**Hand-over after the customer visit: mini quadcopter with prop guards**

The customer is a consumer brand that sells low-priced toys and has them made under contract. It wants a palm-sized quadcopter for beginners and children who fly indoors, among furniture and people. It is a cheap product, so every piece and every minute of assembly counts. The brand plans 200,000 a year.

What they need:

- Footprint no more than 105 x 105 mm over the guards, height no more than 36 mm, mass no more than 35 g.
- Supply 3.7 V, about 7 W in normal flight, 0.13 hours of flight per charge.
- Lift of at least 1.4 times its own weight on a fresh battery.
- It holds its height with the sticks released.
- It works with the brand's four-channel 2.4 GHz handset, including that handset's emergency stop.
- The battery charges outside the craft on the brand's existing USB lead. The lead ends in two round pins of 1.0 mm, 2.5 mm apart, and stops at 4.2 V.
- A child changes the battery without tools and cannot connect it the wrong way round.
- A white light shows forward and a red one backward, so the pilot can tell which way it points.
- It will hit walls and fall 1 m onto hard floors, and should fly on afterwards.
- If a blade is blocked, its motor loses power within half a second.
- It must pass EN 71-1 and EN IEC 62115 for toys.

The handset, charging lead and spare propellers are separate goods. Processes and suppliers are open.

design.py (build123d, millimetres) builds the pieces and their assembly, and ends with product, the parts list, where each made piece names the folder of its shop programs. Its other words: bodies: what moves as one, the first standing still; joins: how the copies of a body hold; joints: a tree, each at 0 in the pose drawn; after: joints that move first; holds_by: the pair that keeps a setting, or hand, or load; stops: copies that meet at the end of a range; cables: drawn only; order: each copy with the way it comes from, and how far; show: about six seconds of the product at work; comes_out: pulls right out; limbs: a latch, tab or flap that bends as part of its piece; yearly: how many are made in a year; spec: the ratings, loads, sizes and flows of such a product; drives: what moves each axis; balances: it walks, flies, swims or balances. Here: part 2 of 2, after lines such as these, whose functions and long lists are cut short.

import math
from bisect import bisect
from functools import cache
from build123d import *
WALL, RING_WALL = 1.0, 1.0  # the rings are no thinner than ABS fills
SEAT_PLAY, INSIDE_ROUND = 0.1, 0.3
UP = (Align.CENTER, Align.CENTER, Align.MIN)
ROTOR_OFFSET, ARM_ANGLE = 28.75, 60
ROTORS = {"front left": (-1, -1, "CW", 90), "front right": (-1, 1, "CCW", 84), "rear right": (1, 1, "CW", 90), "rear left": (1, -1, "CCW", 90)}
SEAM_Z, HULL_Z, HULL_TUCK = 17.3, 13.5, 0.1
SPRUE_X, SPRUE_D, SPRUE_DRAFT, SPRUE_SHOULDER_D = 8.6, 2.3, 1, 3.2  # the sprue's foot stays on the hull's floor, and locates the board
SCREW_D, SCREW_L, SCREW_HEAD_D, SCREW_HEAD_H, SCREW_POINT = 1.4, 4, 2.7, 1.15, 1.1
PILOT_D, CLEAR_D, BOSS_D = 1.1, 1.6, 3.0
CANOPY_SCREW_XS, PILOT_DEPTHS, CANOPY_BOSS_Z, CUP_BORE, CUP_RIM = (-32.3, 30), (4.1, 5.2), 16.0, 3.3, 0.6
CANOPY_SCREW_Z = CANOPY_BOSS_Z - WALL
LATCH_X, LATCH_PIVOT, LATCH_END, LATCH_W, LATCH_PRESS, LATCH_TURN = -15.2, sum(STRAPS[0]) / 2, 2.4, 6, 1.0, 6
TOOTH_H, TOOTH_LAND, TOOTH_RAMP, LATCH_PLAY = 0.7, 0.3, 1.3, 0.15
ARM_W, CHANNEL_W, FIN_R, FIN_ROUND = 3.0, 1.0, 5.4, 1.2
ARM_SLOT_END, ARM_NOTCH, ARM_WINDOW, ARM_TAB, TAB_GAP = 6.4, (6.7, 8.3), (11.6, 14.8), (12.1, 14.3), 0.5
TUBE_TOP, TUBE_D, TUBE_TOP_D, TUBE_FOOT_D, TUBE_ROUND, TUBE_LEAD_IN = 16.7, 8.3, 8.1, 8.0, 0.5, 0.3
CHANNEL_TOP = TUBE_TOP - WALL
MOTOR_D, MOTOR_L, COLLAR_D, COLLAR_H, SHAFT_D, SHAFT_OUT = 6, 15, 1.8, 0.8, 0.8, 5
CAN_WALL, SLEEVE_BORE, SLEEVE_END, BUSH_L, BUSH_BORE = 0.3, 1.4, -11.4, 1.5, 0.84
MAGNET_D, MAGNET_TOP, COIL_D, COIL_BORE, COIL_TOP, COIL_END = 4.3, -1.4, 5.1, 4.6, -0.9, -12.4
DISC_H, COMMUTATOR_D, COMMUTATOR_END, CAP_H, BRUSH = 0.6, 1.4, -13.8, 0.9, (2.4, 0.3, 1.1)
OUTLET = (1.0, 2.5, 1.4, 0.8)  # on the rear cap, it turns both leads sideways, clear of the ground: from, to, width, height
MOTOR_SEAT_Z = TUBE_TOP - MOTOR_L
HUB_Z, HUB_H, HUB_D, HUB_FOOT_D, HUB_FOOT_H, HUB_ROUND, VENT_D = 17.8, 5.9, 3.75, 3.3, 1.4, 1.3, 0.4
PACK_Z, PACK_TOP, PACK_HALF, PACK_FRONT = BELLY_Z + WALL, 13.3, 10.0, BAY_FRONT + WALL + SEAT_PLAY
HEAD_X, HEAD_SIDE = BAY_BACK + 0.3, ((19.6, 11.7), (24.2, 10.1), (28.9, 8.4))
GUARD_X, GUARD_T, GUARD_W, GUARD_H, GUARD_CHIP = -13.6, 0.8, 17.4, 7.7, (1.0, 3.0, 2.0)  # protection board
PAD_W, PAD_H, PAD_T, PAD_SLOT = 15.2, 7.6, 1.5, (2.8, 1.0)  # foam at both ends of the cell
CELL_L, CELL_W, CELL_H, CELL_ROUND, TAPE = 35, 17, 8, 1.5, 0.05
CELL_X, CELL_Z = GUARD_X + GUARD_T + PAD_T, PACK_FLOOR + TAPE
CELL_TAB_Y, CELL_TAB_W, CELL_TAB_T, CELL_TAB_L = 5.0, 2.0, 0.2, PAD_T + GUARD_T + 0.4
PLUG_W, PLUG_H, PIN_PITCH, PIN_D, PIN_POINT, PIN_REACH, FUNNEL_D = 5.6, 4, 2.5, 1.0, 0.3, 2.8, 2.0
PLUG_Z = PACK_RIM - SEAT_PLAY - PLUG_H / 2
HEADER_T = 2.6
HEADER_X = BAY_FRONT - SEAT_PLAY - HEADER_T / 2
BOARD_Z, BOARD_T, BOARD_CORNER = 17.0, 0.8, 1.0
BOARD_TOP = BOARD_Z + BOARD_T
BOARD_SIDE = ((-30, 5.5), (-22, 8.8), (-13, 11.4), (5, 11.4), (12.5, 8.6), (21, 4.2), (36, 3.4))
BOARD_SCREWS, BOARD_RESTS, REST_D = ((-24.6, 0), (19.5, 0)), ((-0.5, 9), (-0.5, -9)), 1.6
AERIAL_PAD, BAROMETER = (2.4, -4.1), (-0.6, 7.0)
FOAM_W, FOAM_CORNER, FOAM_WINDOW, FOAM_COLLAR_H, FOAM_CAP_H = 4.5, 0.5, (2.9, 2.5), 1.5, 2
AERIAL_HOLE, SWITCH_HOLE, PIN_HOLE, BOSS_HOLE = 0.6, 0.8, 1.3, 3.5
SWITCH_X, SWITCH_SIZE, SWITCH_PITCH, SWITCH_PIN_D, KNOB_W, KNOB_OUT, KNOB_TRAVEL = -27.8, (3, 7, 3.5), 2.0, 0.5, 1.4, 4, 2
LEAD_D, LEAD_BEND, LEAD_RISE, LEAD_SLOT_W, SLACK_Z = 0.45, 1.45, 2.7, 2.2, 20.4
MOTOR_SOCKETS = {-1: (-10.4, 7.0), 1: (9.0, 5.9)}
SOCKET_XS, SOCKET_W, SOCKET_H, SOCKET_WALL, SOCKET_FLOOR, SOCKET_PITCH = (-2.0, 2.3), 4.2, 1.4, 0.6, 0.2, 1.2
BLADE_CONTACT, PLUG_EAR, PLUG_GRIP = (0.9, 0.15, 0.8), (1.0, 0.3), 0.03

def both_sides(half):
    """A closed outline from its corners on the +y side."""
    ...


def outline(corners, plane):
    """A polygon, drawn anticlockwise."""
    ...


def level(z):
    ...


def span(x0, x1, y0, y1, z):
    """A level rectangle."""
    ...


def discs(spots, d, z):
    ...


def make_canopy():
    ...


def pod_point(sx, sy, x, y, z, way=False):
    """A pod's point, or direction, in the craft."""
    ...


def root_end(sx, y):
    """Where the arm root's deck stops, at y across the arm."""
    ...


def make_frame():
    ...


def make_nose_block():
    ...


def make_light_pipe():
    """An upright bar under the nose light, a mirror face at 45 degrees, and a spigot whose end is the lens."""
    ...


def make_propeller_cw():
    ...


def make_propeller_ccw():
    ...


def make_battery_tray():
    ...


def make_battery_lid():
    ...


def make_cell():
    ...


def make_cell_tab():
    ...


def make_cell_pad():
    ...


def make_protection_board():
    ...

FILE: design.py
def pin_circles(x, d):
    with BuildSketch(Plane.YZ.offset(x)) as sketch:
        with Locations((PIN_PITCH / 2, PLUG_Z), (-PIN_PITCH / 2, PLUG_Z)):
            Circle(d / 2)
    return sketch.sketch


def make_battery_socket():
    with BuildPart() as socket:
        extrude(span(PACK_FRONT, GUARD_X, -PLUG_W / 2, PLUG_W / 2, PLUG_Z - PLUG_H / 2), PLUG_H)
        extrude(pin_circles(PACK_FRONT, PIN_D), PIN_REACH, mode=Mode.SUBTRACT)
        extrude(pin_circles(PACK_FRONT, FUNNEL_D), (FUNNEL_D - PIN_D) / 2, taper=45, mode=Mode.SUBTRACT)
    return socket.part


# ---------------------------------------------------------------- flight board

def header_pins():
    return [(HEADER_X, PIN_PITCH / 2), (HEADER_X, -PIN_PITCH / 2)]


def switch_pins():
    return [(SWITCH_X, k * SWITCH_PITCH) for k in (1, 0, -1)]


def lead_rise(sx):
    """How far from its rotor's axis a motor's leads rise past the board's edge."""
    return root_end(sx, 0) + LEAD_RISE


def socket_at(name):
    """A motor's socket, with its +x, the side where the leads come in, toward the arm."""
    sx, sy, _, _ = ROTORS[name]
    x, y = MOTOR_SOCKETS[sx]
    return Location((x, sy * y, BOARD_TOP), (0, 0, 0 if sx > 0 else 180))


def board_holes():
    """Unplated holes: x, y and diameter."""
    return [*[(x, y, CLEAR_D) for x, y in BOARD_SCREWS], (SPRUE_X, 0, SPRUE_D + 2 * SEAT_PLAY), (CANOPY_SCREW_XS[1], 0, BOSS_HOLE)]


@cache
def make_flight_board():
    with BuildPart() as board:
        with BuildSketch() as plan:
            Polygon(*reversed(both_sides(BOARD_SIDE)), align=None)
            fillet(plan.vertices(), BOARD_CORNER)
            for sx, sy, _, _ in ROTORS.values():
                inner, outer = (pod_point(sx, sy, lead_rise(sx) - run, 0, 0)[:2] for run in (0, 4))
                SlotCenterPoint(outer, inner, LEAD_SLOT_W, mode=Mode.SUBTRACT)
        extrude(amount=BOARD_T)
        for x, y, d in board_holes():
            extrude(discs([(x, y)], d, 0), BOARD_T, mode=Mode.SUBTRACT)
        for spots, d in (([AERIAL_PAD], AERIAL_HOLE), (header_pins(), PIN_HOLE), (switch_pins(), SWITCH_HOLE)):
            extrude(discs(spots, d, 0), BOARD_T, mode=Mode.SUBTRACT)
    return board.part


def make_battery_header():
    back = HEADER_X + HEADER_T / 2
    with BuildPart() as header:
        extrude(span(back - HEADER_T, back, -PLUG_W / 2, PLUG_W / 2, BOARD_Z), PLUG_Z - PLUG_H / 2 - BOARD_Z)
        chamfer(header.edges().group_by(Axis.Z)[0], 0.5)
        extrude(pin_circles(back, PIN_D), PACK_FRONT - back + PIN_REACH - 0.2)
        chamfer(header.edges().group_by(Axis.X)[-1], PIN_POINT)
        extrude(discs(header_pins(), PIN_D, BOARD_Z), BOARD_T + 1)
    return header.part


def motor_plug_plan(grow=0.0):
    """The ears lie at the lead end only, so that the plug goes in one way round."""
    (x0, x1), half, (ear_l, ear_w) = SOCKET_XS, SOCKET_W / 2 - SOCKET_WALL + grow, PLUG_EAR
    ear = x1 - SOCKET_WALL
    corners = [(x0 + SOCKET_WALL, half - ear_w), (ear - ear_l, half - ear_w), (ear - ear_l, half), (ear, half), (ear, half - ear_w), (x1, half - ear_w)]
    return outline(both_sides(corners), level(SOCKET_FLOOR))


def blade_contacts():
    with BuildPart() as blades:
        with Locations(*[(SOCKET_XS[0] + SOCKET_WALL + BLADE_CONTACT[0], side * SOCKET_PITCH / 2, SOCKET_FLOOR) for side in (1, -1)]):
            Box(*BLADE_CONTACT, align=UP)
    return blades.part


def make_motor_socket():
    with BuildPart() as socket:
        extrude(span(*SOCKET_XS, -SOCKET_W / 2, SOCKET_W / 2, 0), SOCKET_H)
        extrude(motor_plug_plan(), SOCKET_H, (0, 0, 1), mode=Mode.SUBTRACT)
        add(blade_contacts())
    return socket.part


def make_motor_plug():
    with BuildPart() as plug:
        extrude(motor_plug_plan(PLUG_GRIP), SOCKET_H - SOCKET_FLOOR, (0, 0, 1))
        add(blade_contacts(), mode=Mode.SUBTRACT)
    return plug.part


def make_switch_body():
    with BuildPart() as body:
        with Locations((SWITCH_X, 0, BOARD_Z - SWITCH_SIZE[2])):
            Box(*SWITCH_SIZE, align=UP)
            Box(KNOB_W + 0.1, KNOB_W + KNOB_TRAVEL, SWITCH_SIZE[2] / 2, align=UP, mode=Mode.SUBTRACT)
        extrude(discs(switch_pins(), SWITCH_PIN_D, BOARD_Z), BOARD_T + 1)
    return body.part


def make_switch_knob():
    with BuildPart() as knob:
        with Locations((SWITCH_X, KNOB_TRAVEL / 2, BOARD_Z - SWITCH_SIZE[2] - KNOB_OUT)):
            Box(KNOB_W, KNOB_W, KNOB_OUT + SWITCH_SIZE[2] / 2, align=UP)
        chamfer(knob.edges().group_by(Axis.Z)[0], 0.2)
    return knob.part


def make_barometer_collar():
    with BuildPart() as collar:
        with BuildSketch():
            RectangleRounded(FOAM_W, FOAM_W, FOAM_CORNER)
            RectangleRounded(*FOAM_WINDOW, INSIDE_ROUND, mode=Mode.SUBTRACT)
        extrude(amount=FOAM_COLLAR_H)
    return collar.part


def make_barometer_cap():
    with BuildPart() as cap:
        with BuildSketch():
            RectangleRounded(FOAM_W, FOAM_W, FOAM_CORNER)
        extrude(amount=FOAM_CAP_H)
    return cap.part


# ---------------------------------------------------------------- motor and screws

def tube_of(outer, bore, z0, z1):
    with BuildPart() as tube:
        extrude(discs([(0, 0)], outer, z0), z1 - z0)
        extrude(discs([(0, 0)], bore, z0), z1 - z0, mode=Mode.SUBTRACT)
    return tube.part


def make_motor_can():
    """The steel can, with the bearing tube in its front."""
    with BuildPart() as can:
        extrude(discs([(0, 0)], MOTOR_D, 0), -MOTOR_L)
        fillet(can.edges().group_by(Axis.Z)[-1], CAN_WALL / 2)
        extrude(discs([(0, 0)], MOTOR_D - 2 * CAN_WALL, -CAN_WALL), -MOTOR_L, mode=Mode.SUBTRACT)
        extrude(discs([(0, 0)], COLLAR_D, SLEEVE_END), COLLAR_H - SLEEVE_END)
        extrude(discs([(0, 0)], SLEEVE_BORE, SLEEVE_END), COLLAR_H - SLEEVE_END, mode=Mode.SUBTRACT)
    return can.part


def make_motor_magnet():
    return tube_of(MAGNET_D, COLLAR_D, SLEEVE_END, MAGNET_TOP)


def make_motor_bush():
    return tube_of(SLEEVE_BORE, BUSH_BORE, 0, BUSH_L)


def make_motor_cap():
    """The rear cap with its two brushes and its lead outlet; it takes the shaft's end thrust."""
    start, end, width, height = OUTLET
    with BuildPart() as cap:
        extrude(discs([(0, 0)], MOTOR_D - 2 * CAN_WALL, -MOTOR_L), CAP_H)
        with Locations(*[(0, side * (COMMUTATOR_D + BRUSH[1] + 0.02) / 2, CAP_H - MOTOR_L) for side in (1, -1)]):
            Box(*BRUSH, align=UP)
        extrude(span(start, end, -width / 2, width / 2, -MOTOR_L), -height)
    return cap.part


def make_motor_shaft():
    """The shaft with its commutator and the disc that carries the coil."""
    foot = CAP_H - MOTOR_L + 0.02
    with BuildPart() as shaft:
        extrude(discs([(0, 0)], SHAFT_D, foot), SHAFT_OUT - foot)
        chamfer(shaft.edges().filter_by(GeomType.CIRCLE), 0.1)
        extrude(discs([(0, 0)], COMMUTATOR_D, COMMUTATOR_END), COIL_END - COMMUTATOR_END)
        extrude(discs([(0, 0)], COIL_BORE, COIL_END), DISC_H)
    return shaft.part


def make_motor_coil():
    return tube_of(COIL_D, COIL_BORE, COIL_END, COIL_TOP)


def make_screw():
    r = SCREW_D / 2
    with BuildPart() as screw:
        with BuildSketch(Plane.XZ) as side:
            Polygon((0, -SCREW_L), (0.15, -SCREW_L), (r, SCREW_POINT - SCREW_L), (r, 0), (SCREW_HEAD_D / 2, 0), (SCREW_HEAD_D / 2, SCREW_HEAD_H), (0, SCREW_HEAD_H), align=None)
            fillet(side.vertices().group_by(Axis.Y)[-1].sort_by(Axis.X)[-1], 0.5)
        revolve(axis=Axis.Z)
        for x, y in ((r, 0.17), (0.17, r)):
            extrude(span(-x, x, -y, y, SCREW_HEAD_H), -0.6, mode=Mode.SUBTRACT)
    return screw.part


def rotor_at(name, z):
    sx, sy, _, angle = ROTORS[name]
    return Location((sx * ROTOR_OFFSET, sy * ROTOR_OFFSET, z), (0, 0, angle))


def along_arm(name):
    """On a motor's front face, with +x along its arm."""
    sx, sy, _, _ = ROTORS[name]
    return Plane(pod_point(sx, sy, 0, 0, TUBE_TOP), x_dir=pod_point(sx, sy, 1, 0, 0, way=True), z_dir=(0, 0, 1)).location


if __name__ == "__main__":
    can, magnet, bush, cap, shaft, coil, screw = make_motor_can(), make_motor_magnet(), make_motor_bush(), make_motor_cap(), make_motor_shaft(), make_motor_coil(), make_screw()
    socket, plug, pad = make_motor_socket(), make_motor_plug(), make_cell_pad()
    assembly = Compound(children=[
        Location() * make_frame(),  # Frame-1
        Location() * make_canopy(),  # Canopy-1
        Location() * make_nose_block(),  # Nose block-1
        Location() * make_light_pipe(),  # Light pipe-1
        rotor_at("front left", HUB_Z) * make_propeller_cw(),  # Propeller CW-1
        rotor_at("rear right", HUB_Z) * make_propeller_cw(),  # Propeller CW-2
        rotor_at("front right", HUB_Z) * make_propeller_ccw(),  # Propeller CCW-1
        rotor_at("rear left", HUB_Z) * make_propeller_ccw(),  # Propeller CCW-2
        *[rotor_at(name, TUBE_TOP) * can for name in ROTORS],  # Motor can
        *[rotor_at(name, TUBE_TOP) * magnet for name in ROTORS],  # Motor magnet
        *[rotor_at(name, TUBE_TOP + z) * bush for name in ROTORS for z in (COLLAR_H - BUSH_L, SLEEVE_END)],  # Motor bush
        *[along_arm(name) * cap for name in ROTORS],  # Motor cap
        *[rotor_at(name, TUBE_TOP) * shaft for name in ROTORS],  # Motor shaft
        *[rotor_at(name, TUBE_TOP) * coil for name in ROTORS],  # Motor coil
        Location((0, 0, BOARD_Z)) * make_flight_board(),  # Flight board-1
        Location() * make_battery_header(),  # Battery header-1
        *[socket_at(name) * socket for name in ROTORS],  # Motor socket
        *[socket_at(name) * plug for name in ROTORS],  # Motor plug
        Location() * make_switch_body(),  # Switch body-1
        Location() * make_switch_knob(),  # Switch knob-1
        Location((*BAROMETER, BOARD_TOP)) * make_barometer_collar(),  # Barometer collar-1
        Location((*BAROMETER, BOARD_TOP + FOAM_COLLAR_H)) * make_barometer_cap(),  # Barometer cap-1
        *[Location((x, y, BOARD_TOP)) * screw for x, y in BOARD_SCREWS],  # Screw
        *[Location((x, 0, CANOPY_SCREW_Z), (180, 0, 0)) * screw for x in CANOPY_SCREW_XS],  # Screw
        Location() * make_battery_tray(),  # Battery tray-1
        Location() * make_battery_lid(),  # Battery lid-1
        Location() * make_cell(),  # Cell-1
        *[Location((CELL_X, y, CELL_Z + CELL_H / 2)) * make_cell_tab() for y in (CELL_TAB_Y, -CELL_TAB_Y)],  # Cell tab
        *[Location((x, 0, CELL_Z + CELL_H / 2), (0, -90, 0)) * pad for x in (CELL_X, CELL_X + CELL_L + PAD_T)],  # Cell pad
        Location() * make_protection_board(),  # Protection board-1
        Location() * make_battery_socket(),  # Battery socket-1
    ])


def motor_leads(name):
    """From the rear cap through the foot, up between the fins, along the channel and the arm root, past the board's edge, and in a slack bow down to the plug."""
    sx, sy, sense, _ = ROTORS[name]
    low, run, climb, rise = MOTOR_SEAT_Z - OUTLET[3] / 2, CHANNEL_TOP - 0.6, FIN_R - 0.8, lead_rise(sx)
    way = [((OUTLET[1], low), (1, 0)), ((climb - LEAD_BEND, low), (1, 0)), ((climb, low + LEAD_BEND), (0, 1)), ((climb, run - LEAD_BEND), (0, 1)), ((climb + LEAD_BEND, run), (1, 0)),
           ((sum(ARM_TAB) / 2, run), (1, 0)), ((rise - LEAD_BEND, run), (1, 0)), ((rise, run + LEAD_BEND), (0, 1)), ((rise, SLACK_Z - LEAD_BEND), (0, 1))]
    colours = ("red", "blue") if sense == "CW" else ("white", "black")
    for pole, colour in zip((-1, 1), colours):
        across = -pole * sx * sy * (LEAD_D / 2 + 0.01)
        through = [["frame", pod_point(sx, sy, x, across, z), pod_point(sx, sy, dx, 0, dz, way=True)] for (x, z), (dx, dz) in way]
        end = (socket_at(name) * Location((SOCKET_XS[1], pole * SOCKET_PITCH / 2, (SOCKET_H + SOCKET_FLOOR) / 2))).position
        foot = Vector(through[-1][1])
        toward = Vector(end.X - foot.X, end.Y - foot.Y).normalized()
        crown = foot + (toward + Vector(0, 0, 1)) * LEAD_BEND
        yield {"d": LEAD_D, "finish": colour + " plastic", "through": [*through, ["frame", list(crown), list(toward)], ["frame", list(end), [-sx, 0, 0]]]}


BLACK, FOAM = "#2b2b2d plastic", "dark grey foam"
MOTOR = "coreless brushed DC motor 6 x 15, 3.7 V 3.1 W, 60000 rpm unloaded, 1.1 ohm"
BATTERY = "lithium polymer cell 801735, 3.7 V 350 mAh, 30C, 60C in bursts"
SWITCH = "miniature slide switch SPDT, 6 V 0.3 A"
PROPELLERS = dict(zip(ROTORS, ("Propeller CW-1", "Propeller CCW-1", "Propeller CW-2", "Propeller CCW-2")))
NUMBERS = dict(zip(ROTORS, (1, 2, 3, 4)))
SPIN = 1440

product = {
    "name": "Mini quadcopter with propeller guards",
    "yearly": 200000,
    "pieces": {
        "Frame": {"folder": "frame", "material": "ABS", "finish": BLACK},
        "Canopy": {"folder": "canopy", "material": "ABS", "finish": "#e6081a plastic"},
        "Nose block": {"folder": "nose_block", "material": "ABS", "finish": BLACK},
        "Light pipe": {"folder": "light_pipe", "material": "acrylic", "finish": "clear"},
        "Propeller CW": {"folder": "propeller_cw", "material": "PA6", "finish": BLACK},
        "Propeller CCW": {"folder": "propeller_ccw", "material": "PA6", "finish": BLACK},
        "Battery tray": {"folder": "battery_tray", "material": "ABS", "finish": BLACK},
        "Battery lid": {"folder": "battery_lid", "material": "ABS", "finish": BLACK},
        "Flight board": {"folder": "flight_board", "material": "FR4", "finish": "green"},
        "Barometer collar": {"folder": "barometer_collar", "material": "foam", "finish": FOAM},
        "Barometer cap": {"folder": "barometer_cap", "material": "foam", "finish": FOAM},
        "Cell pad": {"folder": "cell_pad", "material": "foam", "finish": FOAM},
        "Motor can": {"bought": MOTOR, "finish": "blackened steel", "material": "steel", "grams": 0.65},
        "Motor magnet": {"bought": MOTOR, "finish": "nickel", "material": "neodymium", "grams": 0.7},
        "Motor bush": {"bought": MOTOR, "finish": "bronze", "material": "sintered bronze", "grams": 0.01},
        "Motor cap": {"bought": MOTOR, "finish": "white plastic", "material": "PA6", "grams": 0.08},
        "Motor shaft": {"bought": MOTOR, "finish": "steel", "material": "steel", "grams": 0.1},
        "Motor coil": {"bought": MOTOR, "finish": "copper", "material": "copper", "grams": 0.25},
        "Cell": {"bought": BATTERY, "finish": "aluminium", "grams": 8.7},
        "Cell tab": {"bought": BATTERY, "finish": "nickel", "material": "nickel", "grams": 0.01},
        "Protection board": {"bought": "protection board 1S, 9 A, opens at 15 A, with thermistor", "finish": "green plastic", "grams": 0.25},
        "Battery socket": {"bought": "battery socket for 2 round pins of 1.0 mm at 2.5 mm, 9 A, 15 A in bursts", "finish": "white plastic", "grams": 0.12},
        "Battery header": {"bought": "right-angle battery plug, 2 round pins of 1.0 mm at 2.5 mm, 9 A, 15 A in bursts", "finish": "white plastic", "grams": 0.25},
        "Motor socket": {"bought": "JST ACH header BM02B-ACHSS, 2 poles at 1.2 mm, 2.5 A", "finish": "white plastic", "grams": 0.03},
        "Motor plug": {"bought": "JST ACH plug ACHR-02V-S, 2 poles at 1.2 mm, keyed, 2.5 A", "finish": "white plastic", "grams": 0.02},
        "Switch body": {"bought": SWITCH, "finish": "steel", "grams": 0.15},
        "Switch knob": {"bought": SWITCH, "finish": "black plastic", "grams": 0.02},
        "Screw": {"bought": "TAPPING 1.4x4"},
    },
    "bodies": {
        "frame": ["Frame-1"],
        **{f"{name} rotor": [PROPELLERS[name], f"Motor shaft-{n}", f"Motor coil-{n}"] for name, n in NUMBERS.items()},
        "switch knob": ["Switch knob-1"],
        "battery": ["Battery tray-1", "Battery lid-1", "Cell-1", "Cell tab-1", "Cell tab-2", "Cell pad-1", "Cell pad-2", "Protection board-1", "Battery socket-1"],
    },
    "joins": [
        *[[f"Motor can-{n}", "Frame-1", "press"] for n in NUMBERS.values()],  # at the bore's waist; the two sprung fingers grip as well
        *[[PROPELLERS[name], f"Motor shaft-{n}", "press"] for name, n in NUMBERS.items()],
        ["Nose block-1", "Frame-1", "snap"],
        ["Light pipe-1", "Nose block-1", "press"],
        ["Battery header-1", "Flight board-1", "solder"],
        *[[f"Motor socket-{n}", "Flight board-1", "solder"] for n in NUMBERS.values()],
        *[[f"Motor plug-{n}", f"Motor socket-{n}", "press"] for n in NUMBERS.values()],
        ["Switch body-1", "Flight board-1", "solder"],
        ["Barometer collar-1", "Flight board-1", "glue"],
        ["Barometer cap-1", "Barometer collar-1", "glue"],
        *[[f"Cell pad-{n}", "Cell-1", "glue"] for n in (1, 2)],
        *[[f"Cell tab-{n}", "Protection board-1", "solder"] for n in (1, 2)],
        ["Battery socket-1", "Protection board-1", "solder"],
        ["Cell-1", "Battery tray-1", "glue"],
        ["Battery lid-1", "Battery tray-1", "weld"],  # ultrasonic
    ],
    "joints": [
        *[{"name": name, "type": "hinge", "on": "frame", "moves": f"{name} rotor", "at": [sx * ROTOR_OFFSET, sy * ROTOR_OFFSET, TUBE_TOP], "axis": [0, 0, -1 if sense == "CW" else 1]}
          for name, (sx, sy, sense, _) in ROTORS.items()],
        {"name": "power", "type": "slide", "on": "frame", "moves": "switch knob", "at": [SWITCH_X, KNOB_TRAVEL / 2, HULL_Z], "axis": [0, -1, 0], "range": [0, KNOB_TRAVEL],
         "holds_by": ["Switch knob-1", "Switch body-1"]},
        # With the latch's pad pressed, the pack slides out backward for charging
        {"name": "battery", "type": "slide", "on": "frame", "moves": "battery", "at": [0, 0, PLUG_Z], "axis": [1, 0, 0], "range": [0, HEAD_SIDE[-1][0] - PACK_FRONT], "comes_out": True,
         "after": {"latch": LATCH_TURN}, "holds_by": ["Battery tray-1", "Frame-1"]},
    ],

    "limbs": [{"name": "latch", "of": "Frame-1", "box": [[LATCH_X - 0.1, -LATCH_W / 2 - 0.1, 0], [LATCH_END + 0.1, LATCH_W / 2 + 0.1, PACK_Z + TOOTH_H + 0.1]],
               "at": [LATCH_PIVOT, 0, PACK_Z - WALL / 2], "axis": [0, -1, 0], "range": [0, LATCH_TURN]}],
    "stops": [*[{"joint": "power", "at": end, "between": ["Switch knob-1", "Switch body-1"]} for end in (0, KNOB_TRAVEL)],
              {"joint": "battery", "at": 0, "between": ["Battery tray-1", "Frame-1"]}],
    # A rotor hovers at 35000 rpm and 0.29 mN m, and lifts 12 g at 42000 rpm and 0.42 mN m. Each is driven one way only.
    "drives": [{"joint": name, "by": [f"Motor can-{n}", f"Motor shaft-{n}"], "rated": 0.00042, "peak": 0.0012, "speed": 276000} for name, n in NUMBERS.items()],
    "balances": True,
    # Rail VBAT: the cell, 3.7 V, 2.3 A hovering, 3.4 A at full throttle, 8.2 A with all four motors at their peak, through protection board, socket and header J1.
    # These bear 9 A and the cell 21 A in bursts; the protection opens at 15 A, above the 13.5 A of four stalled motors, so that only a short cuts the controller's supply.
    # Rail +3V0: regulator U5 behind the power switch SW1, 3.0 V, 40 mA, for controller U1, inertial sensor U2, radio U3, barometer U4 and the tail light.
    # The white nose light and the low-battery divider hang on the switched cell, ahead of the regulator, so that the board draws nothing when off. No motor current passes the switch.
    # Front left motor: MOSFET Q1, socket J2, red and blue leads. Front right: Q2, J3, white and black.
    # Rear right motor: Q3, J4, red and blue. Rear left: Q4, J5, white and black. Each takes 0.85 A, and 2.04 A at its peak torque; plugs bear 2.5 A and MOSFETs 5 A.
    # Each MOSFET has a shunt, R15 to R18, on an analogue input of its own. The controller holds a motor to 2.04 A by pulse width.
    # It takes as a jam 0.3 s at that current, or at 70% of what the motor's voltage drives through a standing coil, if that is less.
    # The sensors sit on the board, on the controller's I2C bus; the last cable is the radio's quarter-wave aerial on J6.
    # The controller shuts all four MOSFETs on the stop command, a jam or a lost link; with the switch off, the pull-downs keep them shut.
    "cables": [
        *[lead for name in ROTORS for lead in motor_leads(name)],
        {"d": LEAD_D, "finish": "white plastic", "through": [["frame", [*AERIAL_PAD, BOARD_TOP], [0, 0, 1]], ["frame", [7, -3.6, 23], [1, 0.1, 0]], ["frame", [20, -2.8, 21.2], [1, 0, -0.15]], ["frame", [29, -2.8, 19.6], [1, 0, -0.15]]]},
    ],
    "order": [
        {"put": ["Frame-1"]},
        {"group": "nose", "steps": [{"put": ["Nose block-1"]}, {"put": ["Light pipe-1"], "from": [1, 0, 0], "travel": 8}]},
        {"put": ["@nose"], "from": [0, 0, -1], "travel": 18},
        *[{"put": [f"Motor {part}-{n}" for part in ("can", "magnet", "cap", "shaft", "coil")] + [f"Motor bush-{2 * n - 1}", f"Motor bush-{2 * n}"], "from": [0, 0, 1], "travel": 25} for n in NUMBERS.values()],
        {"group": "electronics", "steps": [
            {"put": ["Flight board-1"]},
            {"put": [f"Motor socket-{n}" for n in NUMBERS.values()], "from": [0, 0, 1], "travel": 5},
            {"put": ["Battery header-1"], "from": [0, 0, -1], "travel": 5},
            {"put": ["Switch body-1", "Switch knob-1"], "from": [0, 0, -1], "travel": 5},
            {"put": ["Barometer collar-1"], "from": [0, 0, 1], "travel": 5},
            {"put": ["Barometer cap-1"], "from": [0, 0, 1], "travel": 5}]},
        {"put": ["@electronics"], "from": [0, 0, 1], "travel": 18},
        {"put": ["Screw-1", "Screw-2"], "from": [0, 0, 1], "travel": 10},
        # The plugs come on the motors' leads, and have waited outside the hull's rim
        {"put": [f"Motor plug-{n}" for n in NUMBERS.values()], "from": [0, 0, 1], "travel": 3},
        {"put": ["Canopy-1"], "from": [0, 0, 1], "travel": 15},
        {"put": ["Screw-3", "Screw-4"], "from": [0, 0, -1], "travel": 20},
        {"put": list(PROPELLERS.values()), "from": [0, 0, 1], "travel": 10},
        {"group": "protected cell", "steps": [
            {"put": ["Cell-1", "Cell tab-1", "Cell tab-2"]},
            {"put": ["Cell pad-2"], "from": [1, 0, 0], "travel": 5},
            *[{"put": [copy], "from": [-1, 0, 0], "travel": 5} for copy in ("Cell pad-1", "Protection board-1", "Battery socket-1")]]},
        {"group": "battery", "steps": [
            {"put": ["Battery tray-1"]},
            {"put": ["@protected cell"], "from": [0, 0, 1], "travel": 12},
            {"put": ["Battery lid-1"], "from": [0, 0, 1], "travel": 5}]},
        {"put": ["@battery"], "from": [1, 0, 0], "travel": 66},
    ],
    "show": [
        {"move": {"power": KNOB_TRAVEL}, "seconds": 0.5},
        {"light": True, "seconds": 0.5},
        {"move": {name: SPIN / 4 for name in ROTORS}, "seconds": 1.5},
        {"move": {name: 2 * SPIN for name in ROTORS}, "seconds": 3.5, "steady": True},
    ],
    "spec": {"size": [95, 95, 32], "grams": 34, "volts": 3.7, "watts": 8.5, "run_hours": 0.13},
}
